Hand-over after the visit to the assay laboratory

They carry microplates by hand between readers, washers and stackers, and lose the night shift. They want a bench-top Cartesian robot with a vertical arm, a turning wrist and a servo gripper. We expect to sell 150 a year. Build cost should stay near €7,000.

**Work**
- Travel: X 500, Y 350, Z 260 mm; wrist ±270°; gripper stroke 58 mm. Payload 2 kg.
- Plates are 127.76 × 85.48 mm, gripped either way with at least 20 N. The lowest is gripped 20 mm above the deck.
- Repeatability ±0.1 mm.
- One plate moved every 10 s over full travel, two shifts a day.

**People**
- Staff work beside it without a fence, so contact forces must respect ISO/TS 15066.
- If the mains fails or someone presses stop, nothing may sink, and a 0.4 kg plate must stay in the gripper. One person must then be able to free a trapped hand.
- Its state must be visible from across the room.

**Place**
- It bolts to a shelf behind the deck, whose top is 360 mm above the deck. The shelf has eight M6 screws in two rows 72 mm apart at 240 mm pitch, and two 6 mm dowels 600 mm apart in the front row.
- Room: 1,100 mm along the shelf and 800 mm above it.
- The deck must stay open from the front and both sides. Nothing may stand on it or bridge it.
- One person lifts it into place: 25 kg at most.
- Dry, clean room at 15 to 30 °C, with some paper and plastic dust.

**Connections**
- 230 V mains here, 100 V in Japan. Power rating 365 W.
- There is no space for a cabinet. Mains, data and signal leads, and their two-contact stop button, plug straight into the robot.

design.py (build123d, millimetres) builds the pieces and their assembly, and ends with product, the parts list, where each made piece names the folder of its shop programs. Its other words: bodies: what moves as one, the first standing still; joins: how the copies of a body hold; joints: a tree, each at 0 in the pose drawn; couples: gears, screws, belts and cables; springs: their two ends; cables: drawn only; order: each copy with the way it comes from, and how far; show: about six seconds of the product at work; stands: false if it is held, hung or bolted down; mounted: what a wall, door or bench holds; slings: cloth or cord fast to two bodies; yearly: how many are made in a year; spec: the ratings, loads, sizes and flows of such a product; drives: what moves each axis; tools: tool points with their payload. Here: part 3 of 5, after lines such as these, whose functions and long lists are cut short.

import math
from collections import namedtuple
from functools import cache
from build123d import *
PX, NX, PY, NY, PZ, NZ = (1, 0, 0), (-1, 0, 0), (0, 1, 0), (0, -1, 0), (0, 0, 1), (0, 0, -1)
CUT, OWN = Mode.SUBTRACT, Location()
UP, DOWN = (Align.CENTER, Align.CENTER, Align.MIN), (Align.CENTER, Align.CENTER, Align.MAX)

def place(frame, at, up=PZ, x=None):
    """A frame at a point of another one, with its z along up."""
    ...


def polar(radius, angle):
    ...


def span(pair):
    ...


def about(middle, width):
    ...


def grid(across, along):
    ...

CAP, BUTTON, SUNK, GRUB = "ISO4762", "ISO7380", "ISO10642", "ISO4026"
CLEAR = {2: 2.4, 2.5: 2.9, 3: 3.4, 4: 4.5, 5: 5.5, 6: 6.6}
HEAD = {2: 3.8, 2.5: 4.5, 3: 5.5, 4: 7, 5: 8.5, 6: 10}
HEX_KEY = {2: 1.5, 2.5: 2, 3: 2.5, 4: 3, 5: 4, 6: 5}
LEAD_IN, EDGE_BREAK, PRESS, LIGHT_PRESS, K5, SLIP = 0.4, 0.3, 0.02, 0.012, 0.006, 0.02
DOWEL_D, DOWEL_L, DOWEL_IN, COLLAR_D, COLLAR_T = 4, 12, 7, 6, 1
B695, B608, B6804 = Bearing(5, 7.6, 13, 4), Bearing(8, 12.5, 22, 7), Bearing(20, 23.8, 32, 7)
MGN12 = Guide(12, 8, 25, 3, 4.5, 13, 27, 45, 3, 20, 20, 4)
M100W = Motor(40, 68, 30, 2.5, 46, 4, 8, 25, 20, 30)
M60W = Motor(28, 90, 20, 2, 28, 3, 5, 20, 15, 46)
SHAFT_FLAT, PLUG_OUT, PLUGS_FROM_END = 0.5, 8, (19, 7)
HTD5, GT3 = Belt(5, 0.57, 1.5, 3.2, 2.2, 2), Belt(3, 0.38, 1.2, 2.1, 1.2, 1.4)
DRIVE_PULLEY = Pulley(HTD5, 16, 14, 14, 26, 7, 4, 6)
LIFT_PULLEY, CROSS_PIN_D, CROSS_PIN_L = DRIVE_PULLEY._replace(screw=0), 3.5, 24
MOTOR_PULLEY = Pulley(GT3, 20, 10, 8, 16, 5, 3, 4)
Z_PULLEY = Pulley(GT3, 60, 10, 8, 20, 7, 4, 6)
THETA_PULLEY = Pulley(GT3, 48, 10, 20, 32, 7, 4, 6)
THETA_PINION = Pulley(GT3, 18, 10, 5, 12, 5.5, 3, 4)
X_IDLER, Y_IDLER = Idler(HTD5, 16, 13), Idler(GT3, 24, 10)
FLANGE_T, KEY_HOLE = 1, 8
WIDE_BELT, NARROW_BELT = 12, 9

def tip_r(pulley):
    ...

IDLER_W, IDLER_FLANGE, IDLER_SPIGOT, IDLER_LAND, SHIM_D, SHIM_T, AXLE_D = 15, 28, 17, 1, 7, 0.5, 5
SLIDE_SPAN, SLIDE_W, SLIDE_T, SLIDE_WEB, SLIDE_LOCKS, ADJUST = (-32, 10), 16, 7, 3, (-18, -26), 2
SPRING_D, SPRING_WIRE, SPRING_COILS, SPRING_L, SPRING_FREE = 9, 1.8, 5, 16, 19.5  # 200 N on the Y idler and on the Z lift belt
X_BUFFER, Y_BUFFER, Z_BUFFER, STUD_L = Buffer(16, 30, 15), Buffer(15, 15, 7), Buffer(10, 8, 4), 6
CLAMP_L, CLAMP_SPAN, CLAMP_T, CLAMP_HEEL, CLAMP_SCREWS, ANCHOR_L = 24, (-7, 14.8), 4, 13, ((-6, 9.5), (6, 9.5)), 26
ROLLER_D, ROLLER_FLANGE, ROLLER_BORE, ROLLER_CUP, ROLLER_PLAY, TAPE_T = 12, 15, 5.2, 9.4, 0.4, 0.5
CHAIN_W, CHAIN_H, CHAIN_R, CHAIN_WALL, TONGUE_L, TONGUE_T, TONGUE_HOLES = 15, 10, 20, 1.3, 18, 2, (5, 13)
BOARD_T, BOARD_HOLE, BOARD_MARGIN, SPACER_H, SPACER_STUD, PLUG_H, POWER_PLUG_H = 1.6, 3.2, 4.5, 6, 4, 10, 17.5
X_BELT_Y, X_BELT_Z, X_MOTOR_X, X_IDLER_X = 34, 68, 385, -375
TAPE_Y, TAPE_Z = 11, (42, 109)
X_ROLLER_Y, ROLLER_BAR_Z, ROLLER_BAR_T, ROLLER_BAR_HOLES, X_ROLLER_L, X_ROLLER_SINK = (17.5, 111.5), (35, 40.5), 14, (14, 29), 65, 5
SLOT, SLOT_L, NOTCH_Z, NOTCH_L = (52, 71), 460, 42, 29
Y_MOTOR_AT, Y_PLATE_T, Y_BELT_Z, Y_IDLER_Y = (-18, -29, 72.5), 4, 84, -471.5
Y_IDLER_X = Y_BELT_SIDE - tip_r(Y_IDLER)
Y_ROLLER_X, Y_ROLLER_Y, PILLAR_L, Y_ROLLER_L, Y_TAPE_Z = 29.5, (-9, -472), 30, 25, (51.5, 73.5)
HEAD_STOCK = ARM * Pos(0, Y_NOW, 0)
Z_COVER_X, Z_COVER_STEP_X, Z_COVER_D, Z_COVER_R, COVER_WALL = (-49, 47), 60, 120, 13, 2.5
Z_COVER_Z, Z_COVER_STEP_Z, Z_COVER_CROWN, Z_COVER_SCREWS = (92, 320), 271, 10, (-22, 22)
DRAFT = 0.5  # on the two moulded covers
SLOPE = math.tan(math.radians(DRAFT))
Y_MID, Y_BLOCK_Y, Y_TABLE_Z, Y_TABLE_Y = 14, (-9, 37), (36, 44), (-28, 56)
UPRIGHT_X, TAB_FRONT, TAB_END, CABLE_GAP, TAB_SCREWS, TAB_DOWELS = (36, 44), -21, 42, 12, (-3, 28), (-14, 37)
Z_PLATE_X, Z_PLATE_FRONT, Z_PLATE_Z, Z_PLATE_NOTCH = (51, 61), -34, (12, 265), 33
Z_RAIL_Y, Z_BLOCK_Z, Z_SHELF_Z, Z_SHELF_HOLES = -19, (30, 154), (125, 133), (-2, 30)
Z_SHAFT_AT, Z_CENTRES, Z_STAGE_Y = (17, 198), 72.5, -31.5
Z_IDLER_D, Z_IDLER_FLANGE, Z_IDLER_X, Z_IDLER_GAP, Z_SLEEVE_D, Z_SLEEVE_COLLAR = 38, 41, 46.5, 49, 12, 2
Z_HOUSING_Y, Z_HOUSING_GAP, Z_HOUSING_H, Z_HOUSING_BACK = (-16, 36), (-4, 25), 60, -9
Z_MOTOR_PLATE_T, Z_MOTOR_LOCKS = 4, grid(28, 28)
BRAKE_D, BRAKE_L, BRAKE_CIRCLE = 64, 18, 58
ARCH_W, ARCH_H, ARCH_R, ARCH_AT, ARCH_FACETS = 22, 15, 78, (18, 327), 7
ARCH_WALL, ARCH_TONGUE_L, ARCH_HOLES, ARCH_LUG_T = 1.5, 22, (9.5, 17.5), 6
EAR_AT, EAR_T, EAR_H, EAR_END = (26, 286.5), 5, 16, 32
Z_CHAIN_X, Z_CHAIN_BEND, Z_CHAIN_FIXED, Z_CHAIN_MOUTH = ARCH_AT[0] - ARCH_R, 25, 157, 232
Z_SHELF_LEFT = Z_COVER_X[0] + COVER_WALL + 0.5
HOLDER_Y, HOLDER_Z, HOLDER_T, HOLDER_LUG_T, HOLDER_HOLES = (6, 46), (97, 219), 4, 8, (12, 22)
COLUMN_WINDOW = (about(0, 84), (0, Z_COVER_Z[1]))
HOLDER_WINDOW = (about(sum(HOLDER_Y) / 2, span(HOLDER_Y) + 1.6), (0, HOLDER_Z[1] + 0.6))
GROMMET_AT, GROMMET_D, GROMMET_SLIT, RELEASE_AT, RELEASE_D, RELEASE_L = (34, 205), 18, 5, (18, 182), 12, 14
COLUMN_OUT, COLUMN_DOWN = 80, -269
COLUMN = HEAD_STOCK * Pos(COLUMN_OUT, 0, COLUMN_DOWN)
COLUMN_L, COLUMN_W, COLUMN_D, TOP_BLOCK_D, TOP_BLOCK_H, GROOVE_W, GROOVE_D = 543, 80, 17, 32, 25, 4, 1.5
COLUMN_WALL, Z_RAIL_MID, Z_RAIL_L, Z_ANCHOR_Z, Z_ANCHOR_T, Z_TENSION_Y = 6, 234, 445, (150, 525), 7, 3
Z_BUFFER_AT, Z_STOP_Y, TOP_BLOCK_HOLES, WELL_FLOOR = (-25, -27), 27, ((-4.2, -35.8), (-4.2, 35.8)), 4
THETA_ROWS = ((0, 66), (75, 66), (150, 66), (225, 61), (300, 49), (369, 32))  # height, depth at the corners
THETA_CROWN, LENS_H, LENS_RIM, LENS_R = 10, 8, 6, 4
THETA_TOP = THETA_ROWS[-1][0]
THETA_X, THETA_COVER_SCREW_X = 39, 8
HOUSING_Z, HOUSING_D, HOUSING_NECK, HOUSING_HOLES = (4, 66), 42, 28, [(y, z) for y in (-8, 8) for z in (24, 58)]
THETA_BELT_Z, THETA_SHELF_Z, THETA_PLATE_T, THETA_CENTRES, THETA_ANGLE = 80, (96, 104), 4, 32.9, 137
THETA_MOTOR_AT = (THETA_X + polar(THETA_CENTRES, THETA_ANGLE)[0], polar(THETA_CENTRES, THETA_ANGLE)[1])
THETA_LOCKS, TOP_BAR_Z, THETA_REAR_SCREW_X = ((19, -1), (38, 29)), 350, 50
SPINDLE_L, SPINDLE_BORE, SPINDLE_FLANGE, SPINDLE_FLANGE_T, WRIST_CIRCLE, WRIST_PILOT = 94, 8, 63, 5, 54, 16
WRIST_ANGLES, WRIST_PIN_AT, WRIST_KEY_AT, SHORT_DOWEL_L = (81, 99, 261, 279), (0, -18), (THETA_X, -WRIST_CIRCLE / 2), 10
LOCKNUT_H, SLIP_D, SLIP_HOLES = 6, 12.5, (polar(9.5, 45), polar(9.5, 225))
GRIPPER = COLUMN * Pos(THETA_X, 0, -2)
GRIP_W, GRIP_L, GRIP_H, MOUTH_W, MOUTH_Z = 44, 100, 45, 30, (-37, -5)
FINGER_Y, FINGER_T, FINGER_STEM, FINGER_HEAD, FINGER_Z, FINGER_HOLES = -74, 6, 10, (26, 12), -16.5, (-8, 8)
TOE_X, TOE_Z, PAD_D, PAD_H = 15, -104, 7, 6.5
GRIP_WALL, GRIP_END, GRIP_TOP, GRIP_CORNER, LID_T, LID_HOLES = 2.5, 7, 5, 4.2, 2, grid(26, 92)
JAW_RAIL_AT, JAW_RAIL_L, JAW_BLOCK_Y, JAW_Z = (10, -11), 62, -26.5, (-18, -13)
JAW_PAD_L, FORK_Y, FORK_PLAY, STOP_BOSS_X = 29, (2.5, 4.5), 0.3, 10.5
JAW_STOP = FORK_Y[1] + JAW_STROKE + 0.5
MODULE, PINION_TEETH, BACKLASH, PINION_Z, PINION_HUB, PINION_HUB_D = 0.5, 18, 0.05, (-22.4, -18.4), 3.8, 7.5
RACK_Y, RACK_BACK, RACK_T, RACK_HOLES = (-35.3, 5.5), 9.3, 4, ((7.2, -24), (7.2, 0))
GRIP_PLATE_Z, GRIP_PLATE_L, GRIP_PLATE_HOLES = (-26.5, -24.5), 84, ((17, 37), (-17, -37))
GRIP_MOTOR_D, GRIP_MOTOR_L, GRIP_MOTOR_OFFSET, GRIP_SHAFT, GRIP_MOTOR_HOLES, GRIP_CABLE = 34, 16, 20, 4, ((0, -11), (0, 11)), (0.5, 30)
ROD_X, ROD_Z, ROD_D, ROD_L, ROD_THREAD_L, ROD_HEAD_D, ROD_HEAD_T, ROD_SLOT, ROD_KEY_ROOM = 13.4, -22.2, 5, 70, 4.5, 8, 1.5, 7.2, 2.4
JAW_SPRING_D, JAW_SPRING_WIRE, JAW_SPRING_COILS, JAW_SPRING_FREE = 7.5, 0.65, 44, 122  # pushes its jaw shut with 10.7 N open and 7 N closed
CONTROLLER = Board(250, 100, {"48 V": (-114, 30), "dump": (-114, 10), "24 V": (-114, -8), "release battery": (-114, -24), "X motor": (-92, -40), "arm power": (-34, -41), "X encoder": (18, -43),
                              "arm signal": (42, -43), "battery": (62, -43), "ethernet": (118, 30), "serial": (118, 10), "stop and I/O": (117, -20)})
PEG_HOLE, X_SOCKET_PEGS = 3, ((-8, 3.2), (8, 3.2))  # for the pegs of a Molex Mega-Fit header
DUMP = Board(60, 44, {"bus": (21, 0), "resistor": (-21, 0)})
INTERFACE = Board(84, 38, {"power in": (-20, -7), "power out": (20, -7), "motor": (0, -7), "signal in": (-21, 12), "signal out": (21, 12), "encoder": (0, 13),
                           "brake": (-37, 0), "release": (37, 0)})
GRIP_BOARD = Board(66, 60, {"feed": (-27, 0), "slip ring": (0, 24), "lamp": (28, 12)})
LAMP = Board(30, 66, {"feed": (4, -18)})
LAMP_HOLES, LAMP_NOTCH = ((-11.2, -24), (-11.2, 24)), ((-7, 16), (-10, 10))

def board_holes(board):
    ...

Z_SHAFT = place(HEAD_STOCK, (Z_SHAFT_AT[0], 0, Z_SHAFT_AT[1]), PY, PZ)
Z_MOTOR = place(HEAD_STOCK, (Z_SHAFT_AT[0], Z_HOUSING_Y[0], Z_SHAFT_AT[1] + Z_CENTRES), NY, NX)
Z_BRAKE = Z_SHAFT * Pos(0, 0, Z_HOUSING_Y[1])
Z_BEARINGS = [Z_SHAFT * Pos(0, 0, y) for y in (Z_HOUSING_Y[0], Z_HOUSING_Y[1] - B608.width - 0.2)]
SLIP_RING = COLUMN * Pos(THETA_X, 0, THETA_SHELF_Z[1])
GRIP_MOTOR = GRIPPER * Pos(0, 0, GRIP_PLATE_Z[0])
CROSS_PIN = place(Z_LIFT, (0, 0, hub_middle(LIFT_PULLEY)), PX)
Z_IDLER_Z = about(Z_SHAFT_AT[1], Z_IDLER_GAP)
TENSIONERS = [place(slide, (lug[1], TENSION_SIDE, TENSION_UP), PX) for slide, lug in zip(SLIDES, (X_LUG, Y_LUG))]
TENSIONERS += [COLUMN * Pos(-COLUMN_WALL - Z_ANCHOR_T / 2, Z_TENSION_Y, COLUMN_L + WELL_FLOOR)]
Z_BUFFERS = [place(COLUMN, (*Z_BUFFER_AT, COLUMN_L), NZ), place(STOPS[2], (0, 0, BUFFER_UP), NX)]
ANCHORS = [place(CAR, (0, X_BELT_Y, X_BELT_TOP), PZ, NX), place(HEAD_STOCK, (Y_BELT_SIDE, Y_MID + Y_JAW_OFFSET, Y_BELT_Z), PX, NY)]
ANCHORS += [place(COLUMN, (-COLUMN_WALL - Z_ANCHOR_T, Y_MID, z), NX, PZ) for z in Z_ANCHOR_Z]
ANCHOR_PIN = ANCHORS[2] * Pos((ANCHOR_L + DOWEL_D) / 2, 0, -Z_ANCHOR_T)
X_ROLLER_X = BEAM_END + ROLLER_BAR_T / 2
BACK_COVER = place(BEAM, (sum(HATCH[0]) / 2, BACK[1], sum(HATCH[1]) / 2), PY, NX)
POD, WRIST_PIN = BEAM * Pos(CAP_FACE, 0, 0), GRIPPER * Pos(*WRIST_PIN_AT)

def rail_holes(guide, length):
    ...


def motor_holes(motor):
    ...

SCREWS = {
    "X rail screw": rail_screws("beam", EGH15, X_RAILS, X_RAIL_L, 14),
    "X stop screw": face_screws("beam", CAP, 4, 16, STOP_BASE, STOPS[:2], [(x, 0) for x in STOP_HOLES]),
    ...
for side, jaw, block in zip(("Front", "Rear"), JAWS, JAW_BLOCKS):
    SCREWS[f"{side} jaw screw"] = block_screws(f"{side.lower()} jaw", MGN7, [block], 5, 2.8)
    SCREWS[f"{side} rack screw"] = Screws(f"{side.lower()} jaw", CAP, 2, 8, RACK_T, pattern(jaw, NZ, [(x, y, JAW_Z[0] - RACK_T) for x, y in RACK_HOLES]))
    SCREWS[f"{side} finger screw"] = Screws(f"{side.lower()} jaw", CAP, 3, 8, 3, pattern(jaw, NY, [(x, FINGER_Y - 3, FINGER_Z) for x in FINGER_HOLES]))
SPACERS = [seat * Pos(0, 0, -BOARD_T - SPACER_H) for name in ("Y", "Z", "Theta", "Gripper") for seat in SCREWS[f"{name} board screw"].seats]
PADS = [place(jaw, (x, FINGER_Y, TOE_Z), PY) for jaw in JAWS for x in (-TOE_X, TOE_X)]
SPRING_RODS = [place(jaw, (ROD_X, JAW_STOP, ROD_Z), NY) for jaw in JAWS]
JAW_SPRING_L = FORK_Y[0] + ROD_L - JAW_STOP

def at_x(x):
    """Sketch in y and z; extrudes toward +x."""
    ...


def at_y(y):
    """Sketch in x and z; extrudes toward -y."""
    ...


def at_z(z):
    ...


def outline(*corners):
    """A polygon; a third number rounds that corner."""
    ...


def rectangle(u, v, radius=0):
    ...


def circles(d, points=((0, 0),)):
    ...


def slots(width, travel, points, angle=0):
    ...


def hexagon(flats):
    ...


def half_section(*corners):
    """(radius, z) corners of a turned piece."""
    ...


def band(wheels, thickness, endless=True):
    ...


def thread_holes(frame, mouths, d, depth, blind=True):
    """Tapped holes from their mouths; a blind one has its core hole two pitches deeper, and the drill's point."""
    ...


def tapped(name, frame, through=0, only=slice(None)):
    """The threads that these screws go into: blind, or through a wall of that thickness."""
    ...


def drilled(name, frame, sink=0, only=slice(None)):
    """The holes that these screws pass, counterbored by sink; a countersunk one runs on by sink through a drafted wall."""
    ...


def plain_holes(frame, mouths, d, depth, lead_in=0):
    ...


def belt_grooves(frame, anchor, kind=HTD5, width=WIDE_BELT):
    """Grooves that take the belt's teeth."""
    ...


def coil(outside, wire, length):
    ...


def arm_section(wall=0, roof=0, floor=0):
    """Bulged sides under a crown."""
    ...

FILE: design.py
Z_HOUSING = HEAD_STOCK * Pos(0, 0, Z_SHAFT_AT[1])


@cache
def make_z_drive_housing():
    with BuildPart() as part:
        extrude(at_z(-Z_HOUSING_H / 2) * rectangle((Z_HOUSING_BACK, Z_PLATE_X[0]), Z_HOUSING_Y), Z_HOUSING_H)
        extrude(at_x(0) * rectangle(Z_HOUSING_GAP, about(0, Z_HOUSING_H)), Z_PLATE_X[0], mode=CUT)
        plain_holes(Z_HOUSING, [Z_BRAKE], B608.outside, span(Z_HOUSING_Y), LEAD_IN)
        plain_holes(Z_HOUSING, [Z_BEARINGS[0] * Rot(180, 0, 0)], B608.outside, B608.width, LEAD_IN)
        tapped("Z housing screw", Z_HOUSING)
        tapped("Z motor plate screw", Z_HOUSING)
        tapped("Brake screw", Z_HOUSING)
        drilled("Z idler screw, thread lock", Z_HOUSING)
        tapped("Z idler screw, thread lock", Z_HOUSING, Z_HOUSING_Y[1] - Z_HOUSING_GAP[1])
    return part.part


@cache
def make_z_motor_plate():
    half = M100W.frame / 2 + 2
    with BuildPart() as part:
        extrude(rectangle((-half, half), (-half, Z_CENTRES + 26), 4), Z_MOTOR_PLATE_T)
        plain_holes(OWN, [place(OWN, (0, 0, 0), NZ)], M100W.pilot + 0.1, Z_MOTOR_PLATE_T, LEAD_IN)
        extrude(slots(17, 2 * ADJUST, [(0, Z_CENTRES)], 90), Z_MOTOR_PLATE_T, mode=CUT)
        extrude(slots(CLEAR[4], 2 * ADJUST, [(x, Z_CENTRES + y) for x, y in Z_MOTOR_LOCKS], 90), Z_MOTOR_PLATE_T, mode=CUT)
        drilled("Z motor screw, thread lock", Z_MOTOR)
    return part.part


Z_SEATS = (Z_HOUSING_Y[0] + B608.width, Z_HOUSING_Y[1] - B608.width - 0.2)
Z_SHAFT_STEPS = ((B608.bore - SLIP, -45), (B608.bore + K5, Z_SEATS[0] - 7.5), (11, Z_SEATS[0]), (LIFT_PULLEY.bore - SLIP, -3), (11, 23),
                 (B608.bore + K5, Z_SEATS[1]), (B608.bore - SLIP, Z_SEATS[1] + 7.5), (0, 53))  # diameter, from
Z_SHAFT_FLATS = ((B608.bore, (-45, -36)), (B608.bore, (38, 53)))


def z_shaft_profile():
    steps = [(d / 2, z) for (d, start), (_, end) in zip(Z_SHAFT_STEPS, Z_SHAFT_STEPS[1:]) for z in (start, end)]
    (r, first), (_, last) = steps[0], steps[-1]
    return [(r - LEAD_IN, first), (r, first + LEAD_IN), *steps[1:-1], (r, last - LEAD_IN), (r - LEAD_IN, last)]


@cache
def make_z_shaft():
    profile = z_shaft_profile()
    with BuildPart() as part:
        revolve(half_section((0, profile[0][1]), *profile, (0, profile[-1][1])), Axis.Z)
        for d, along in Z_SHAFT_FLATS:
            extrude(at_x(d / 2 - SHAFT_FLAT) * rectangle(about(0, d), along), 1, mode=CUT)
        plain_holes(Z_SHAFT, [CROSS_PIN * Pos(0, 0, LIFT_PULLEY.bore / 2)], CROSS_PIN_D, LIFT_PULLEY.bore)
    return part.part


def drafted(across, along, top):
    """A box on the Z cover's rim that has these sizes at the shelf, and narrows upward."""
    more = (sum(Z_SHELF_Z) / 2 - Z_COVER_Z[0]) * SLOPE
    with BuildPart() as box:
        extrude(at_z(Z_COVER_Z[0]) * rectangle(*[(low - more, high + more) for low, high in (across, along)]), top - Z_COVER_Z[0], taper=DRAFT)
    return box.part


def z_cover_form(wall):
    """The tall crowned box and its lower step, less a wall all round."""
    (left, right), (low, high), depth = (Z_COVER_X[0] + wall, Z_COVER_X[1] - wall), Z_COVER_Z, about(0, Z_COVER_D - 2 * wall)
    crown = (span(Z_COVER_X) ** 2 / 4 + Z_COVER_CROWN ** 2) / (2 * Z_COVER_CROWN)
    with BuildPart() as step:
        add(drafted((0, Z_COVER_STEP_X - wall), depth, Z_COVER_STEP_Z - wall))
        fillet(step.edges().filter_by(lambda edge: edge.center().Z > low + 1 and edge.center().X > 5), Z_COVER_R - wall)
    with BuildPart() as form:
        add(drafted((left, right), depth, high + 2 * Z_COVER_CROWN))
        with BuildSketch(Plane.XZ):
            add(rectangle((left - 1, right + 1), (high - Z_COVER_CROWN, high + 2 * Z_COVER_CROWN)))
            add(circles(2 * (crown - wall), [(sum(Z_COVER_X) / 2, high + Z_COVER_CROWN - crown)]), mode=CUT)
        extrude(amount=Z_COVER_D, both=True, mode=CUT)
        fillet(form.edges().filter_by(lambda edge: edge.center().Z > low + 1), Z_COVER_R - wall)
        add(step.part)
    return form.part


def z_cover_saddle():
    """The room that the arm takes under the cover's rim."""
    with BuildPart() as saddle:
        extrude(at_y(0) * arm_section(-3, -1.5), Z_COVER_D, both=True)
    return saddle.part


@cache
def z_cover_moulding():
    with BuildPart() as part:
        add(z_cover_form(0))
        add(z_cover_form(COVER_WALL), mode=CUT)
        add(z_cover_saddle(), mode=CUT)
    return part.part


@cache
def make_z_cover():
    """Moulded with its sides closed; the windows for the column and the carrier holder are milled out."""
    with BuildPart() as part:
        add(z_cover_moulding())
        extrude(at_x(Z_COVER_X[1]) * rectangle(*COLUMN_WINDOW), COLUMN_D, mode=CUT)
        # A notch round the carrier holder lets the cover lift off under the raised arch with the cables in place
        extrude(at_x(0) * rectangle(*HOLDER_WINDOW, 1.6), Z_CHAIN_X, mode=CUT)
        drilled("Z cover screw", HEAD_STOCK, sink=0.2)
    return part.part


@cache
def make_carrier_holder():
    """Takes the fixed end of the Z cable carrier; the cables go sideways through the slit into the grommet"""
    face, seat = Z_SHELF_LEFT - HOLDER_T, 2 * CHAIN_R - CHAIN_H / 2
    with BuildPart() as part:
        extrude(at_x(face) * rectangle(HOLDER_Y, HOLDER_Z, 1), HOLDER_T)
        extrude(at_x(face) * rectangle((seat - HOLDER_LUG_T, seat), (Z_CHAIN_FIXED, Z_CHAIN_FIXED + TONGUE_L)), Z_CHAIN_X - CHAIN_W / 2 - face)
        extrude(at_x(face) * circles(GROMMET_D, [GROMMET_AT]), HOLDER_T, mode=CUT)
        extrude(at_x(face) * rectangle(about(GROMMET_AT[0], GROMMET_SLIT), (GROMMET_AT[1], HOLDER_Z[1])), HOLDER_T, mode=CUT)
        extrude(at_x(face) * circles(RELEASE_D + 0.2, [RELEASE_AT]), HOLDER_T, mode=CUT)
        drilled("Carrier holder screw", HEAD_STOCK)
        tapped("Z carrier foot screw", HEAD_STOCK, HOLDER_LUG_T)
    return part.part


# ---------------------------------------------------------------- Z column and wrist
def column_plan(depth):
    half = COLUMN_W / 2
    with BuildSketch() as sketch:
        add(outline((-depth, -half, 0.5), (0, -half, 2.5), (0, half, 2.5), (-depth, half, 0.5)))
        for y in (Z_RAIL_Y, -Z_RAIL_Y):
            add(rectangle((-GROOVE_D, 1), about(y, GROOVE_W)), mode=CUT)
    return sketch.sketch


def column_section(stock=0):
    """A channel; stock is left on the rail's seat."""
    with BuildSketch() as sketch:
        add(column_plan(COLUMN_D))
        add(rectangle((-2 * COLUMN_D, -COLUMN_WALL), about(0, COLUMN_W - 2 * COLUMN_WALL), 0.5), mode=CUT)
        if stock:
            add(rectangle((-COLUMN_WALL - stock, -COLUMN_WALL), about(Z_RAIL_Y, MGN12.rail_w + 1)))
    return sketch.sketch


@cache
def make_z_column():
    with BuildPart() as part:
        extrude(column_section(), COLUMN_L)
        chamfer(part.faces().filter_by(Plane.XY).edges(), EDGE_BREAK)
        # The web is too thin for blind threads, so these are tapped through
        for name in ("Z rail screw", "Z stop screw", "Z anchor screw"):
            tapped(name, COLUMN, COLUMN_WALL)
        for name in ("Theta housing screw", "Theta shelf screw", "Theta top screw"):
            drilled(name, COLUMN)
        thread_holes(COLUMN, SPACERS[8:], 3, COLUMN_WALL, blind=False)
        # The lower belt anchor lifts the column by this dowel, which stands in the belt's line
        plain_holes(COLUMN, [ANCHOR_PIN], DOWEL_D - PRESS, COLUMN_WALL, LEAD_IN)
        tapped("Top block screw", COLUMN)
        # The two screws of the Z plate are reached through the web
        extrude(at_x(0) * circles(11, [(y, sum(SLOT) / 2 - COLUMN_DOWN) for y in TAB_SCREWS]), -COLUMN_WALL, mode=CUT)
    return part.part


@cache
def make_z_belt_anchor():
    side = Z_TENSION_Y - Y_MID
    with BuildPart() as part:
        extrude(rectangle(about(0, ANCHOR_L), (side - 5, COLUMN_W / 2 - COLUMN_WALL - Y_MID - 0.6)), -Z_ANCHOR_T)
        belt_grooves(OWN, OWN)
        extrude(slots(CLEAR[4], 2 * ADJUST, [(-6, side)]), -Z_ANCHOR_T, mode=CUT)
        tapped("Z clamp screw", ANCHORS[2], Z_ANCHOR_T, only=slice(2))
        tapped("Z tension screw", ANCHORS[3])
    return part.part


TOP_BLOCK = COLUMN * Pos(0, 0, COLUMN_L)


@cache
def make_z_top_block():
    with BuildPart() as part:
        extrude(column_plan(TOP_BLOCK_D), TOP_BLOCK_H)
        drilled("Top block screw", TOP_BLOCK, sink=12)
        plain_holes(TOP_BLOCK, TENSIONERS[2:], CLEAR[4], WELL_FLOOR)
        plain_holes(TOP_BLOCK, [TENSIONERS[2] * Pos(0, 0, TOP_BLOCK_H)], SPRING_D + 1, TOP_BLOCK_H)
        extrude(at_z(TOP_BLOCK_H) * slots(11, 11, [(-15, Z_TENSION_Y)]), -8, mode=CUT)
        extrude(at_z(TOP_BLOCK_H) * circles(7, [Z_BUFFER_AT]), -15, mode=CUT)
        tapped("Arch ear screw", TOP_BLOCK)
        thread_holes(TOP_BLOCK, Z_BUFFERS[:1], 4, TOP_BLOCK_H, blind=False)
    return part.part


ARCH = HEAD_STOCK * Pos(ARCH_AT[0], 0, ARCH_AT[1])
ARCH_LEGS = (Z_CHAIN_MOUTH + TONGUE_L - ARCH_AT[1], THETA_TOP + LENS_H + COLUMN_DOWN - ARCH_AT[1])


def arch_side(wall):
    (inner, outer), (left, right) = about(ARCH_R, ARCH_H - 2 * wall), ARCH_LEGS
    facets = [polar(outer + 1, 180 * k / ARCH_FACETS) for k in range(1, ARCH_FACETS)]
    with BuildSketch() as sketch:
        with BuildLine():
            Polyline((inner, 0), (inner, right), (outer, right), (outer, 0), *facets, (-outer, 0), (-outer, left), (-inner, left), (-inner, 0))
            ThreePointArc((-inner, 0), (0, inner), (inner, 0))
        make_face()
    return sketch.sketch


@cache
def make_cable_arch():
    """A stiff duct that rises with the column. The carrier hangs from a lug on its short leg"""
    (left, right), side, face, leg, seat = ARCH_LEGS, ARCH_W / 2, COLUMN_OUT - ARCH_AT[0], ARCH_R - ARCH_H / 2, -CHAIN_H / 2
    lug = outline((seat - ARCH_LUG_T, left - TONGUE_L), (seat, left - TONGUE_L), (seat, left + 8), (seat - ARCH_LUG_T, left + 20))
    ear = outline((face, 3), (leg + ARCH_WALL, 3), (leg + ARCH_WALL, side), (face + EAR_T, side + 7), (face + EAR_T, EAR_END, 2), (face, EAR_END))
    with BuildPart() as part:
        extrude(at_y(0) * arch_side(0), side, both=True)
        extrude(at_y(0) * arch_side(ARCH_WALL), side - ARCH_WALL, both=True, mode=CUT)
        extrude(at_x(ARCH_R) * rectangle(about(0, ARCH_W - 2 * ARCH_WALL), (right, right + 9)), ARCH_H, mode=CUT)
        extrude(at_x(leg) * rectangle(about(0, ARCH_W - 7), (right - ARCH_TONGUE_L, right + 9)), TONGUE_T)
        extrude(at_x(-ARCH_R) * lug, ARCH_H / 2, both=True)
        extrude(at_z(EAR_AT[1] - ARCH_AT[1]) * ear, EAR_H / 2, both=True)
        drilled("Z carrier head screw", ARCH)
        drilled("Arch head screw", ARCH)
        drilled("Arch ear screw", ARCH)
    return part.part


def theta_section(depth, inset=0, back=0):
    """Flat sides and a crowned face, open toward the column."""
    side, corner = COLUMN_W / 2 - inset, depth - 0.6 * inset
    with BuildSketch() as sketch:
        with BuildLine():
            Polyline(*[(x, way * (side - SLOPE * x)) for x, way in ((corner, -1), (back, -1), (back, 1), (corner, 1))])
            ThreePointArc((corner, side - SLOPE * corner), (depth + THETA_CROWN - inset, 0), (corner, SLOPE * corner - side))
        make_face()
        fillet(sketch.vertices().group_by(Axis.X)[-1], max(7 - inset, 3.5))
    return sketch.sketch


def theta_cover_form(wall):
    with BuildPart() as form:
        loft([at_z(z) * theta_section(depth, wall, back=-wall) for z, depth in THETA_ROWS])
    return form.part


@cache
def make_theta_cover():
    with BuildPart() as part:
        add(theta_cover_form(0))
        add(theta_cover_form(COVER_WALL), mode=CUT)
        drilled("Theta cover screw", COLUMN, sink=0.2)
    return part.part


LENS = COLUMN * Pos(0, 0, THETA_TOP)
LENS_LIP = 3  # lies under the top plate


@cache
def make_status_lens():
    depth = THETA_ROWS[-1][1]
    with BuildPart() as part:
        extrude(theta_section(depth), LENS_H)
        fillet(part.faces().sort_by(Axis.Z)[-1].edges().filter_by(lambda edge: edge.center().X > 1), LENS_R)
        extrude(theta_section(depth, COVER_WALL + 0.3), -2)
        extrude(at_z(LENS_LIP) * theta_section(depth, LENS_RIM, back=-1), LENS_H, mode=CUT)
        extrude(at_z(LENS_LIP) * theta_section(depth, LENS_RIM + 3, back=-1), -LENS_H, mode=CUT)
    return part.part


@cache
def make_theta_top():
    bar = ARCH_AT[0] + ARCH_R - ARCH_H / 2 - COLUMN_OUT
    with BuildPart() as part:
        extrude(at_z(LENS_LIP) * theta_section(THETA_ROWS[-1][1], LENS_RIM + 0.2), LENS_H - LENS_LIP)
        extrude(at_z(LENS_LIP) * rectangle((0, bar), about(0, 58)), TOP_BAR_Z - THETA_TOP - LENS_LIP)
        extrude(rectangle((bar, bar + ARCH_H - 1), about(0, ARCH_W - 1), 2.5), LENS_H, mode=CUT)
        tapped("Theta top screw", LENS, bar)
        tapped("Arch head screw", LENS, bar)
        tapped("Lamp board screw", LENS)
    return part.part


@cache
def make_theta_housing():
    (low, top), side, bar = HOUSING_Z, COLUMN_W / 2 - COVER_WALL - SLOPE * THETA_COVER_SCREW_X, THETA_COVER_SCREW_X + 4.5
    with BuildPart() as part:
        extrude(at_z(low) * theta_section(THETA_ROWS[0][1] - 0.3, COVER_WALL + 0.3), 3)
        extrude(at_z(low) * outline((0, -side), (bar, -side), (THETA_X, 1 - side), (THETA_X, side - 1), (bar, side), (0, side)), 3)
        extrude(at_z(low) * rectangle((0, bar), (-side, side)), 8)
        with BuildSketch(at_z(low)) as barrel:
            add(rectangle((0, THETA_X), about(0, HOUSING_NECK)))
            add(circles(HOUSING_D, [(THETA_X, 0)]))
            fillet(barrel.vertices().group_by(Axis.X)[1], 10)
        extrude(amount=top - low)
        fillet(part.edges().filter_by(Axis.Z).filter_by(lambda edge: abs(edge.center().X - bar) < 0.01 and abs(edge.center().Y) < side - 1), 6.5)
        extrude(at_z(low) * circles(B6804.outside - 3, [(THETA_X, 0)]), top - low, mode=CUT)
        plain_holes(OWN, [place(OWN, (THETA_X, 0, low), NZ), Pos(THETA_X, 0, top)], B6804.outside - PRESS, B6804.width, LEAD_IN)
        # The wrist turns each of the gripper's screws under this hole
        extrude(at_z(low) * circles(KEY_HOLE, [WRIST_KEY_AT]), 3, mode=CUT)
        tapped("Theta housing screw", COLUMN)
        tapped("Theta cover screw", COLUMN, only=slice(2))
    return part.part

def spindle_profile():
    """(radius, z) from the threaded end to the pilot; the thread runs out into a groove."""
    seat, shoulder, flange, pilot = B6804.bore / 2, B6804.ring / 2 - 0.2, SPINDLE_FLANGE / 2, WRIST_PILOT / 2 - 0.02
    return [(seat - 0.7, SPINDLE_L), (seat, SPINDLE_L - 0.7), (seat, SPINDLE_L - 8), (seat - 0.8, SPINDLE_L - 8), (seat - 0.8, SPINDLE_L - 10), (seat, SPINDLE_L - 10),
            (seat, SPINDLE_FLANGE_T + 1), (shoulder, SPINDLE_FLANGE_T + 1), (shoulder, SPINDLE_FLANGE_T),
            (flange - EDGE_BREAK, SPINDLE_FLANGE_T), (flange, SPINDLE_FLANGE_T - EDGE_BREAK), (flange, EDGE_BREAK), (flange - EDGE_BREAK, 0),
            (pilot, 0), (pilot, LEAD_IN - 2), (pilot - LEAD_IN, -2)]


SPINDLE_FLAT = (69, 77)
SLEEVE_D, SLEEVE_BORE, SLEEVE_L = 23.4, 20.2, span(HOUSING_Z) - 2 * B6804.width


@cache
def make_theta_sleeve():
    with BuildPart() as part:
        extrude(circles(SLEEVE_D), SLEEVE_L)
        Hole(SLEEVE_BORE / 2)
    return part.part


@cache
def make_theta_spindle():
    with BuildPart() as part:
        revolve(half_section((SPINDLE_BORE / 2, SPINDLE_L), *spindle_profile(), (SPINDLE_BORE / 2, -2)), Axis.Z)
        extrude(at_x(B6804.bore / 2 - SHAFT_FLAT) * rectangle(about(0, B6804.bore), SPINDLE_FLAT), 1, mode=CUT)
        drilled("Wrist screw, thread lock", GRIPPER)
        plain_holes(GRIPPER, [WRIST_PIN * Rot(180, 0, 0)], DOWEL_D + 0.05, SPINDLE_FLANGE_T, LEAD_IN)
    return part.part


THETA_SHELF = COLUMN * Pos(0, 0, THETA_SHELF_Z[0])


@cache
def make_theta_shelf():
    front, rear = (COLUMN_W / 2 - COVER_WALL - SLOPE * x for x in (THETA_COVER_SCREW_X, THETA_REAR_SCREW_X))
    thick = span(THETA_SHELF_Z)
    notch_x, notch_y = round(THETA_MOTOR_AT[0] + M60W.frame / 2 + 2.5), round(THETA_MOTOR_AT[1] - M60W.frame / 2 - 2.5)
    with BuildPart() as part:
        extrude(outline((0, -front), (THETA_COVER_SCREW_X + 4, -front), (58, 1 - front, 8), (58, rear, 4), (notch_x, rear), (notch_x, notch_y, 4.5), (0, notch_y)), thick)
        extrude(circles(SLIP_D + 0.5, [(THETA_X, 0)]), thick, mode=CUT)
        extrude(slots(CLEAR[4], ADJUST, THETA_LOCKS, THETA_ANGLE), thick, mode=CUT)
        extrude(circles(KEY_HOLE, [WRIST_KEY_AT]), thick, mode=CUT)
        tapped("Theta shelf screw", THETA_SHELF)
        tapped("Slip ring screw", THETA_SHELF, thick)
        tapped("Theta cover screw", THETA_SHELF, only=slice(2, 4))
    return part.part


@cache
def make_theta_motor_plate():
    with BuildPart() as part:
        extrude(outline((1.5, -6, 2), (24, -6, 2), (27, 9, 8), (44, 23, 2), (44, 36, 2), (1.5, 36, 2)), -THETA_PLATE_T)
        plain_holes(OWN, [Pos(*THETA_MOTOR_AT, 0)], M60W.pilot + 0.1, THETA_PLATE_T, LEAD_IN)
        drilled("Theta motor screw, thread lock", THETA_SHELF)
        tapped("Theta plate screw", THETA_SHELF, THETA_PLATE_T)
    return part.part


# ---------------------------------------------------------------- Gripper
@cache
def make_gripper_body():
    wall, end, boss, stop = GRIP_W / 2 - GRIP_WALL, GRIP_L / 2 - GRIP_END, STOP_BOSS_X, JAW_STOP
    half = [(wall, -end, GRIP_CORNER), (wall, stop, GRIP_CORNER), (boss, stop), (boss, end, GRIP_CORNER)]
    with BuildPart() as part:
        extrude(rectangle(about(0, GRIP_W), about(0, GRIP_L), 1), -GRIP_H)
        extrude(at_z(-GRIP_TOP) * outline(*half, *[(-x, -y, *r) for x, y, *r in half]), -GRIP_H, mode=CUT)
        extrude(at_z(GRIP_PLATE_Z[1]) * rectangle((-wall, wall), (-end, end), GRIP_CORNER), -GRIP_H, mode=CUT)
        extrude(at_z(-GRIP_H) * rectangle((-wall, wall), about(0, GRIP_L)), LID_T, mode=CUT)
        extrude(at_z(-GRIP_H) * rectangle(about(0, FINGER_STEM + 3), about(0, GRIP_L)), GRIP_H + MOUTH_Z[0], mode=CUT)
        for y in (GRIP_CORNER - end, GRIP_L / 2):
            extrude(at_y(y) * rectangle(about(0, MOUTH_W), MOUTH_Z, 3.5), GRIP_END + GRIP_CORNER, mode=CUT)
        plain_holes(OWN, [OWN], WRIST_PILOT, 2.3, LEAD_IN)
        plain_holes(OWN, [OWN], SPINDLE_BORE + 2, GRIP_TOP)
        tapped("Wrist screw, thread lock", GRIPPER, GRIP_TOP)
        plain_holes(GRIPPER, [WRIST_PIN], DOWEL_D - PRESS, GRIP_TOP, LEAD_IN)
        thread_holes(GRIPPER, SPRING_RODS, 3, end - GRIP_CORNER - stop, blind=False)
        tapped("Jaw rail screw", GRIPPER, GRIP_TOP)
        tapped("Gripper plate screw", GRIPPER)
        tapped("Gripper lid screw", GRIPPER, GRIP_H - LID_T + MOUTH_Z[0] + 2)
    return part.part


LID = place(GRIPPER, (0, 0, LID_T - GRIP_H), NZ)


@cache
def make_gripper_lid():
    with BuildPart() as part:
        extrude(rectangle(about(0, GRIP_W - 2 * GRIP_WALL - 0.6), about(0, GRIP_L), 1), LID_T)
        for y in about(0, GRIP_L):
            extrude(rectangle(about(0, FINGER_STEM + 3), about(y, 2 * GRIP_END), 1), LID_T, mode=CUT)
        drilled("Gripper lid screw", LID)
    return part.part


@cache
def make_gripper_motor_plate():
    """Two slots clear the jaw springs and their rods."""
    thick, (inner, outer), head, foot = span(GRIP_PLATE_Z), about(ROD_X, ROD_SLOT), JAW_STOP - ROD_L - ROD_HEAD_T - 1, JAW_STOP + 0.5
    slot = outline((inner, head, 1), (outer, head, 1), (outer, foot, 3), (inner, foot, 3))
    with BuildPart() as part:
        extrude(rectangle(about(0, GRIP_W - 2 * GRIP_WALL - 0.4), about(0, GRIP_PLATE_L), GRIP_CORNER), thick)
        extrude(circles(11), thick, mode=CUT)
        extrude(circles(7, [GRIP_CABLE]), thick, mode=CUT)
        for turn in (0, 180):
            extrude(Rot(0, 0, turn) * slot, thick, mode=CUT)
        drilled("Gripper motor screw, thread lock", GRIP_MOTOR)
        drilled("Gripper plate screw", GRIP_MOTOR)
    return part.part


@cache
def make_jaw():
    """A fork at its inner end straddles the spring's rod."""
    pad_x, pad_y, cheek = about(JAW_RAIL_AT[0], 18), about(JAW_BLOCK_Y, JAW_PAD_L), FINGER_Y + FINGER_T
    plan = outline((0, cheek), (0, FINGER_Y), (14.5, FINGER_Y), (14.5, pad_y[0], 2.2), (pad_x[1], pad_y[0], 2), (pad_x[1], FORK_Y[1], 4),
                   (4, FORK_Y[1]), (4, pad_y[1], 2.2), (pad_x[0], pad_y[1]), (pad_x[0], pad_y[0]), (4, pad_y[0], 2.2), (4, cheek, 2.2))
    with BuildPart() as part:
        extrude(at_z(JAW_Z[0]) * plan, span(JAW_Z))
        extrude(at_y(cheek) * rectangle(about(0, FINGER_HEAD[0]), about(FINGER_Z, FINGER_HEAD[1] - 2)), FINGER_T)
        with BuildSketch(at_z(JAW_Z[0])):
            add(plan)
            add(rectangle((RACK_BACK + 0.2, GRIP_W), FORK_Y), mode=Mode.INTERSECT)
        extrude(amount=GRIP_PLATE_Z[1] + FORK_PLAY - JAW_Z[0])
        extrude(at_z(ROD_Z + (ROD_D + FORK_PLAY) / 2) * rectangle(about(ROD_X, ROD_D + FORK_PLAY), FORK_Y), -ROD_D, mode=CUT)
        # The key for the rod passes this corner
        extrude(at_z(JAW_Z[0]) * rectangle(about(ROD_X, 2 * ROD_KEY_ROOM), (FINGER_Y, cheek)), -ROD_D, mode=CUT)
        drilled("Front jaw screw", GRIPPER, sink=3)
        tapped("Front rack screw", GRIPPER, span(JAW_Z))
        tapped("Front finger screw", GRIPPER)
    return part.part


FINGER = Pos(0, FINGER_Y, 0)


@cache
def make_finger():
    stem, head, (low, top) = FINGER_STEM / 2, FINGER_HEAD[0] / 2, about(FINGER_Z, FINGER_HEAD[1])
    right = [(TOE_X - 7, TOE_Z + 1, 4), (TOE_X - 3, TOE_Z - 4.5, 3), (TOE_X + 5, TOE_Z - 4.5, 3), (TOE_X + 5, TOE_Z + 2, 4), (stem, TOE_Z + 14, 6),
             (stem, low, 3.2), (head, low, 4), (head, top, 4)]
    with BuildPart() as part:
        extrude(at_y(0) * outline(*right, *[(-x, z, r) for x, z, r in right[::-1]]), FINGER_T)
        drilled("Front finger screw", GRIPPER * FINGER, sink=3)
        thread_holes(GRIPPER * FINGER, PADS[:2], 3, FINGER_T, blind=False)
    return part.part


PINION_R = MODULE * PINION_TEETH / 2


@cache
def make_pinion():
    base, root, tip = PINION_R * math.cos(math.radians(20)), PINION_R - 1.25 * MODULE, PINION_R + MODULE

    def half_tooth(radius):
        roll = math.acos(min(base / radius, 1))
        return math.degrees((math.pi * MODULE / 2 - BACKLASH) / (2 * PINION_R) + math.tan(math.radians(20)) - math.radians(20) - math.tan(roll) + roll)

    step = 360 / PINION_TEETH
    with BuildPart() as part:
        with BuildSketch():
            with BuildLine():
                for k in range(PINION_TEETH):
                    flanks = [[polar(r, k * step + side * half_tooth(r)) for r in (root, base, PINION_R, tip)] for side in (-1, 1)]
                    for flank in flanks:
                        Line(*flank[:2])
                        ThreePointArc(*flank[1:])
                    Line(flanks[0][-1], flanks[1][-1])
                    Line(flanks[1][0], polar(root, (k + 1) * step - half_tooth(root)))
            make_face()
        extrude(amount=span(PINION_Z))
        extrude(circles(PINION_HUB_D), -PINION_HUB)
        Hole(GRIP_SHAFT / 2)
        thread_holes(OWN, [place(OWN, (root, 0, -PINION_HUB / 2), PX)], 2, root, blind=False)
    return part.part


RACK, RACK_PITCH = Pos(0, 0, JAW_Z[0] - RACK_T), math.pi * MODULE
RACK_GAPS = range(math.ceil(RACK_Y[0] / RACK_PITCH), math.floor(RACK_Y[1] / RACK_PITCH) + 1)


@cache
def make_rack():
    slope = math.tan(math.radians(20))
    flank = [(PINION_R + rise, (RACK_PITCH / 2 + BACKLASH) / 2 - rise * slope) for rise in (-MODULE, 1.25 * MODULE)]
    gap = outline(*flank, *[(x, -y) for x, y in flank[::-1]])
    with BuildPart() as part:
        with BuildSketch():
            add(rectangle((PINION_R - MODULE, RACK_BACK), RACK_Y))
            with Locations(*[(0, k * RACK_PITCH) for k in RACK_GAPS]):
                add(gap, mode=CUT)
        extrude(amount=RACK_T)
        drilled("Front rack screw", GRIPPER * RACK)
    return part.part


@cache
def make_jaw_spring():
    return coil(JAW_SPRING_D, JAW_SPRING_WIRE, JAW_SPRING_L)


# ---------------------------------------------------------------- Boards
def bare_board(board):
    with BuildPart() as part:
        extrude(rectangle(about(0, board.length), about(0, board.width), 2), BOARD_T)
        extrude(circles(BOARD_HOLE, board_holes(board)), BOARD_T, mode=CUT)
    return part.part


@cache
def make_controller_board():
    with BuildPart() as part:
        add(bare_board(CONTROLLER))
        extrude(Pos(CONTROLLER.sockets["X motor"]) * circles(PEG_HOLE, X_SOCKET_PEGS), BOARD_T, mode=CUT)
    return part.part


@cache
def make_dump_board():
    return bare_board(DUMP)


@cache
def make_interface_board():
    return bare_board(INTERFACE)


@cache
def make_gripper_board():
    return bare_board(GRIP_BOARD)


@cache
def make_lamp_board():
    with BuildPart() as part:
        extrude(rectangle(about(0, LAMP.length), about(0, LAMP.width), 2), BOARD_T)
        extrude(rectangle(*LAMP_NOTCH, 1), BOARD_T, mode=CUT)
        extrude(circles(BOARD_HOLE, LAMP_HOLES), BOARD_T, mode=CUT)
    return part.part


# ---------------------------------------------------------------- Bought parts
@cache
def screw(kind, d, length):
    r, key = d / 2, HEX_KEY[d] * (1 if kind == CAP else 0.6 if kind == GRUB else 0.8)
    head = {CAP: [(r, 0), (HEAD[d] / 2, 0), (HEAD[d] / 2, d)], BUTTON: [(r, 0), (0.95 * d, 0), (0.86 * d, 0.22 * d), (0.39 * d, 0.55 * d)],
            SUNK: [(r, -0.62 * d), (1.12 * d, 0)], GRUB: [(r, 0)]}[kind]
    with BuildPart() as part:
        revolve(half_section((0, -length), (0.76 * r, -length), (r, 0.12 * d - length), *head, (0, head[-1][1])), Axis.Z)
        extrude(at_z(head[-1][1]) * hexagon(key), -0.4 * d, mode=CUT)
    return part.part


def screws(name):
    return [seat * screw(*SCREWS[name][1:4]) for seat in SCREWS[name].seats]


@cache
def turned(bore, *steps):
    """A round part from (diameter, from, to) steps along z."""
    with BuildPart() as part:
        for d, low, high in steps:
            extrude(at_z(low) * circles(d), high - low)
        if bore:
            Hole(bore / 2)
    return part.part


def inner_ring(bearing):
    return turned(bearing.bore, (bearing.ring, 0, bearing.width))


def outer_ring(bearing):
    return turned(bearing.ring + 0.1, (bearing.outside, 0, bearing.width))


def shoulder_screw(length):
    return turned(0, (4, -STUD_L, 0), (AXLE_D, 0, length), (9, length, length + 3))


@cache
def make_diamond_pin():
    """Bears only across the line to its round partner, so that the holes' distance may stray."""
    with BuildPart() as part:
        with BuildSketch():
            add(circles(DOWEL_D))
            add(outline((-1.6, 0), (0, -3), (1.6, 0), (0, 3)), mode=Mode.INTERSECT)
        extrude(amount=DOWEL_L - DOWEL_IN)
        extrude(circles(COLLAR_D), COLLAR_T)
        extrude(circles(DOWEL_D), -DOWEL_IN)
    return part.part


@cache
def nut(d, height, flats=0):
    with BuildPart() as part:
        extrude(hexagon(flats or HEAD[d]), height)
        Hole(d / 2)
    return part.part


@cache
def pillar(d, flats, length, stud_l, thread_l):
    with BuildPart() as part:
        extrude(hexagon(flats), -length)
        extrude(circles(d), -length - stud_l)
        extrude(circles(d), -thread_l, mode=CUT)
    return part.part


def stud_buffer(buffer):
    return turned(0, (4, -STUD_L, 0), (buffer.d, 0, buffer.height))


def grommet(wall):
    return turned(GROMMET_D - 3, (GROMMET_D + 4, -1, 0), (GROMMET_D + 0.2, 0, wall), (GROMMET_D + 4, wall, wall + 1))


@cache
def make_spring_rod():
    """The jaw spring runs greased on its shank and seats under its head; it goes in with thread lock."""
    with BuildPart() as part:
        add(turned(0, (3, -ROD_THREAD_L, 0), (ROD_D, 0, ROD_L), (ROD_HEAD_D, ROD_L, ROD_L + ROD_HEAD_T)))
        extrude(at_z(ROD_L + ROD_HEAD_T) * hexagon(2), -2, mode=CUT)
    return part.part


@cache
def make_locknut():
    with BuildPart() as part:
        extrude(circles(32), LOCKNUT_H)
        Hole(B6804.bore / 2)
        with PolarLocations(16, 4):
            Box(4, 4, LOCKNUT_H, align=UP, mode=CUT)
    return part.part


def rail_section(guide, play=0):
    half, top, race = guide.rail_w / 2 + play, guide.rail_h + play, guide.rail_h / 10
    right = [(half, 0), (half, 6 * race), (half - race, 7 * race), (half, 8 * race), (half, top)]
    return outline(*right, *[(-y, z) for y, z in right[::-1]])


@cache
def rail(guide, length):
    with BuildPart() as part:
        extrude(at_x(-length / 2) * rail_section(guide), length)
        with Locations(*[(x, 0, guide.rail_h) for x in rail_holes(guide, length)]):
            CounterBoreHole(CLEAR[guide.screw] / 2, HEAD[guide.screw] / 2 + 0.25, guide.sink)
    return part.part


@cache
def guide_block(guide):
    with BuildPart() as part:
        extrude(at_x(-guide.block_l / 2) * rectangle(about(0, guide.block_w - 0.6), (guide.gap, guide.height - 0.4)), guide.block_l)
        extrude(at_x(-0.35 * guide.block_l) * rectangle(about(0, guide.block_w), (guide.gap, guide.height)), 0.7 * guide.block_l)
        extrude(at_x(-guide.block_l / 2) * rail_section(guide, 0.02), guide.block_l, mode=CUT)
        extrude(at_z(guide.height) * circles(guide.screw, grid(guide.along, guide.across)), -guide.thread, mode=CUT)
    return part.part


@cache
def stator(motor):
    square = about(0, motor.frame)
    with BuildPart() as part:
        extrude(rectangle(square, square, motor.frame / 12), -motor.length)
        extrude(circles(motor.pilot), motor.pilot_h)
        for from_end in PLUGS_FROM_END:
            extrude(at_x(motor.frame / 2) * rectangle(about(0, 14), about(from_end - motor.length, 9), 1), PLUG_OUT)
        extrude(at_z(-12) * circles(motor.rotor + 1), -motor.rotor_l - 1, mode=CUT)
        extrude(at_z(motor.pilot_h) * circles(motor.shaft + 0.1), -motor.rotor_l - 24, mode=CUT)
        extrude(circles(motor.screw, motor_holes(motor)), -10, mode=CUT)
    return part.part


@cache
def rotor(motor):
    with BuildPart() as part:
        extrude(at_z(motor.shaft_l) * circles(motor.shaft), -motor.shaft_l - motor.rotor_l - 20)
        extrude(at_z(-12.5) * circles(motor.rotor), -motor.rotor_l)
        extrude(at_x(motor.shaft / 2 - SHAFT_FLAT) * rectangle(about(0, motor.shaft), (motor.pilot_h + 1, motor.shaft_l)), 1, mode=CUT)
    return part.part


@cache
def make_gripper_stator():
    with BuildPart() as part:
        extrude(slots(GRIP_MOTOR_D, GRIP_MOTOR_OFFSET, [(0, -GRIP_MOTOR_OFFSET / 2)], 90), -GRIP_MOTOR_L)
        extrude(at_z(-12) * circles(27), -3, mode=CUT)
        extrude(circles(GRIP_SHAFT + 0.1), -12, mode=CUT)
        extrude(circles(3, GRIP_MOTOR_HOLES), -5, mode=CUT)
    return part.part


@cache
def make_gripper_rotor():
    with BuildPart() as part:
        add(turned(0, (26, -14.5, -12.5), (GRIP_SHAFT, -12.5, 8)))
        extrude(at_x(GRIP_SHAFT / 2 - SHAFT_FLAT) * rectangle(about(0, GRIP_SHAFT), (0.5, 8)), 1, mode=CUT)
    return part.part


@cache
def make_brake():
    with BuildPart() as part:
        add(turned(18, (BRAKE_D, 0, BRAKE_L)))
        extrude(at_z(2.9) * circles(33), 3.2, mode=CUT)
        drilled("Brake screw", Z_BRAKE, sink=4)
    return part.part


@cache
def make_brake_disc():
    with BuildPart() as part:
        add(turned(B608.bore, (32, 3, 6), (14, 2, 14)))
        extrude(at_z(2) * rectangle((B608.bore / 2 - SHAFT_FLAT, 5), about(0, 6)), 12)
    return part.part


@cache
def make_slip_ring():
    with BuildPart() as part:
        add(turned(0, (SLIP_D, -8, 20), (23, 0, 2)))
        extrude(at_z(-8) * circles(SPINDLE_BORE - 0.1), 20, mode=CUT)
        drilled("Slip ring screw", SLIP_RING)
    return part.part


def boxed_unit(unit):
    with BuildPart() as part:
        extrude(rectangle(about(0, unit.length), about(0, unit.width), 1), unit.height)
        extrude(circles(3, unit.holes), 7, mode=CUT)
        ribs = [(0, 6 * k) for k in range(-int(unit.width // 15), int(unit.width // 15) + 1)]
        extrude(at_z(unit.height) * slots(2.5, 0.5 * unit.length, ribs), -1.5, mode=CUT)
        for x in about(0, unit.length):
            extrude(at_z(unit.height) * rectangle(about(x, 0.2 * unit.height + 20), about(0, unit.width)), -unit.height / 2, mode=CUT)
    return part.part


def panel_socket(socket):
    with BuildPart() as part:
        extrude(rectangle(about(0, socket.holes + 7), about(0, socket.height + 3), 3), 2)
        extrude(at_z(-socket.depth) * rectangle(about(0, socket.width), about(0, socket.height), 2.5), socket.depth + 5)
        extrude(at_z(5) * rectangle(about(0, socket.width - 4), about(0, socket.height - 4), 1.5), -0.7 * socket.depth, mode=CUT)
        extrude(circles(CLEAR[3], [(x, 0) for x in about(0, socket.holes)]), 2, mode=CUT)
    return part.part


@cache
def make_battery():
    with BuildPart() as part:
        extrude(rectangle(about(0, 58), about(0, 18), 2), -20)
        tapped("Battery screw", BACK_COVER, 5, only=slice(2))
    return part.part


@cache
def make_release_battery():
    """Eight cells side by side; it feeds the brake's release button when the mains is off."""
    with BuildPart() as part:
        extrude(rectangle(about(0, 146), about(0, 30), 2), -17)
        tapped("Battery screw", BACK_COVER, 5, only=slice(2))
    return part.part


def hairpin(height, lower, upper):
    """Side view of a rolling loop that bends round the origin and runs out toward +x."""
    inner, outer = about(CHAIN_R, height)
    with BuildSketch() as sketch:
        with BuildLine():
            Polyline((0, -outer), (lower, -outer), (lower, -inner), (0, -inner))
            Polyline((0, outer), (upper, outer), (upper, inner), (0, inner))
            for radius in (inner, outer):
                ThreePointArc((0, -radius), (-radius, 0), (0, radius))
        make_face()
    return sketch.sketch


def cable_carrier(lower, upper):
    with BuildPart() as part:
        extrude(at_y(0) * hairpin(CHAIN_H, lower, upper), CHAIN_W / 2, both=True)
        extrude(at_y(0) * hairpin(CHAIN_H - 2 * CHAIN_WALL, lower, upper), CHAIN_W / 2 - CHAIN_WALL, both=True, mode=CUT)
        for end, z in ((lower, -CHAIN_R - CHAIN_H / 2), (upper, CHAIN_R - CHAIN_H / 2)):
            extrude(at_z(z) * rectangle((end, end + TONGUE_L), about(0, CHAIN_W - 3)), TONGUE_T)
            with Locations(*[(end + x, 0, z + TONGUE_T) for x in TONGUE_HOLES]):
                CounterSinkHole(CLEAR[3] / 2, 3.36, TONGUE_T, 90)
    return part.part


def belt(plane, wheels, width, thickness=HTD5.back, endless=True):
    with BuildPart() as part:
        extrude(plane * band(wheels, thickness, endless), width / 2, both=True)
    return part.part


def make_x_belt():
    return belt(at_y(X_BELT_Y), [(X_MOTOR_X, X_BELT_Z, tip_r(DRIVE_PULLEY)), (X_IDLER_X, X_BELT_Z, tip_r(X_IDLER))], WIDE_BELT)


def make_y_belt():
    return belt(at_z(Y_BELT_Z), [(*Y_MOTOR_AT[:2], tip_r(MOTOR_PULLEY)), (Y_IDLER_X, Y_IDLER_Y, tip_r(Y_IDLER))], NARROW_BELT, GT3.back)


def make_z_stage_belt():
    return belt(at_y(Z_STAGE_Y), [(*Z_SHAFT_AT, tip_r(Z_PULLEY)), (Z_SHAFT_AT[0], Z_SHAFT_AT[1] + Z_CENTRES, tip_r(MOTOR_PULLEY))], NARROW_BELT, GT3.back)


def make_z_lift_belt():
    wrap, ends = Z_IDLER_D / 2 + HTD5.back, (Z_ANCHOR_Z[0] - ANCHOR_L / 2 + COLUMN_DOWN, Z_ANCHOR_Z[1] + ANCHOR_L / 2 + COLUMN_DOWN)
    wheels = [(Z_IDLER_X + wrap, ends[1], 0), (Z_IDLER_X, Z_IDLER_Z[1], -wrap), (*Z_SHAFT_AT, tip_r(LIFT_PULLEY)), (Z_IDLER_X, Z_IDLER_Z[0], -wrap), (Z_IDLER_X + wrap, ends[0], 0)]
    return belt(at_y(Y_MID), wheels, WIDE_BELT, endless=False)


def make_theta_belt():
    return belt(at_z(THETA_BELT_Z), [(THETA_X, 0, tip_r(THETA_PULLEY)), (*THETA_MOTOR_AT, tip_r(THETA_PINION))], NARROW_BELT, GT3.back)


def make_x_tape_seal():
    corners = [(-X_ROLLER_X, X_ROLLER_Y[0]), (X_ROLLER_X, X_ROLLER_Y[0]), (X_ROLLER_X, X_ROLLER_Y[1]), (-X_ROLLER_X, X_ROLLER_Y[1])]
    return belt(at_z(sum(TAPE_Z) / 2), [(x, y, ROLLER_D / 2) for x, y in corners], span(TAPE_Z), TAPE_T)


def make_y_tape_seal():
    return belt(at_z(sum(Y_TAPE_Z) / 2), [(Y_ROLLER_X, y, ROLLER_D / 2) for y in Y_ROLLER_Y], span(Y_TAPE_Z), TAPE_T)


# ---------------------------------------------------------------- Cables
def way(body, frame, *points):
    return [(body, (frame * Pos(*point)).position) for point in points]


def from_socket(body, at, board, name, rise, aside=0):
    (x, y), plug = board.sockets[name], POWER_PLUG_H if "power" in name else PLUG_H
    return way(body, at, *[(x + aside, y, z) for z in (BOARD_T + plug, rise)])


def to_socket(*socket):
    return from_socket(*socket)[::-1]


def from_motor(body, at, motor, plug, reach):
    return way(body, at, *[(motor.frame / 2 + PLUG_OUT + x, 0, PLUGS_FROM_END[plug] - motor.length) for x in (0, reach)])


def cable(d, *ways, finish="black rubber", radius=0):
    """A cable along straight runs, bent at four diameters where they meet, or as widely as the runs allow."""
    stops = [stop for part in ways for stop in part]
    runs = [b - a for (_, a), (_, b) in zip(stops, stops[1:])]
    room = [run.length * (0.98 if k in (0, len(runs) - 1) else 0.5) for k, run in enumerate(runs)]
    through = [(*stops[0], runs[0].normalized())]
    for k, (body, corner) in enumerate(stops[1:-1]):
        before, after = runs[k].normalized(), runs[k + 1].normalized()
        back = min(max(radius, 4 * d) * math.tan(math.radians(before.get_angle(after)) / 2), room[k], room[k + 1])
        through += [stop for stop in ((body, corner - before * back, before), (body, corner + after * back, after)) if (stop[1] - through[-1][1]).length > 1]
    through = [stop for stop in through if (stop[1] - stops[-1][1]).length > 1] + [(*stops[-1], runs[-1].normalized())]
    return {"d": d, "finish": finish, "through": [[body, [round(v, 2) for v in point], [round(v, 3) for v in heading]] for body, point, heading in through]}
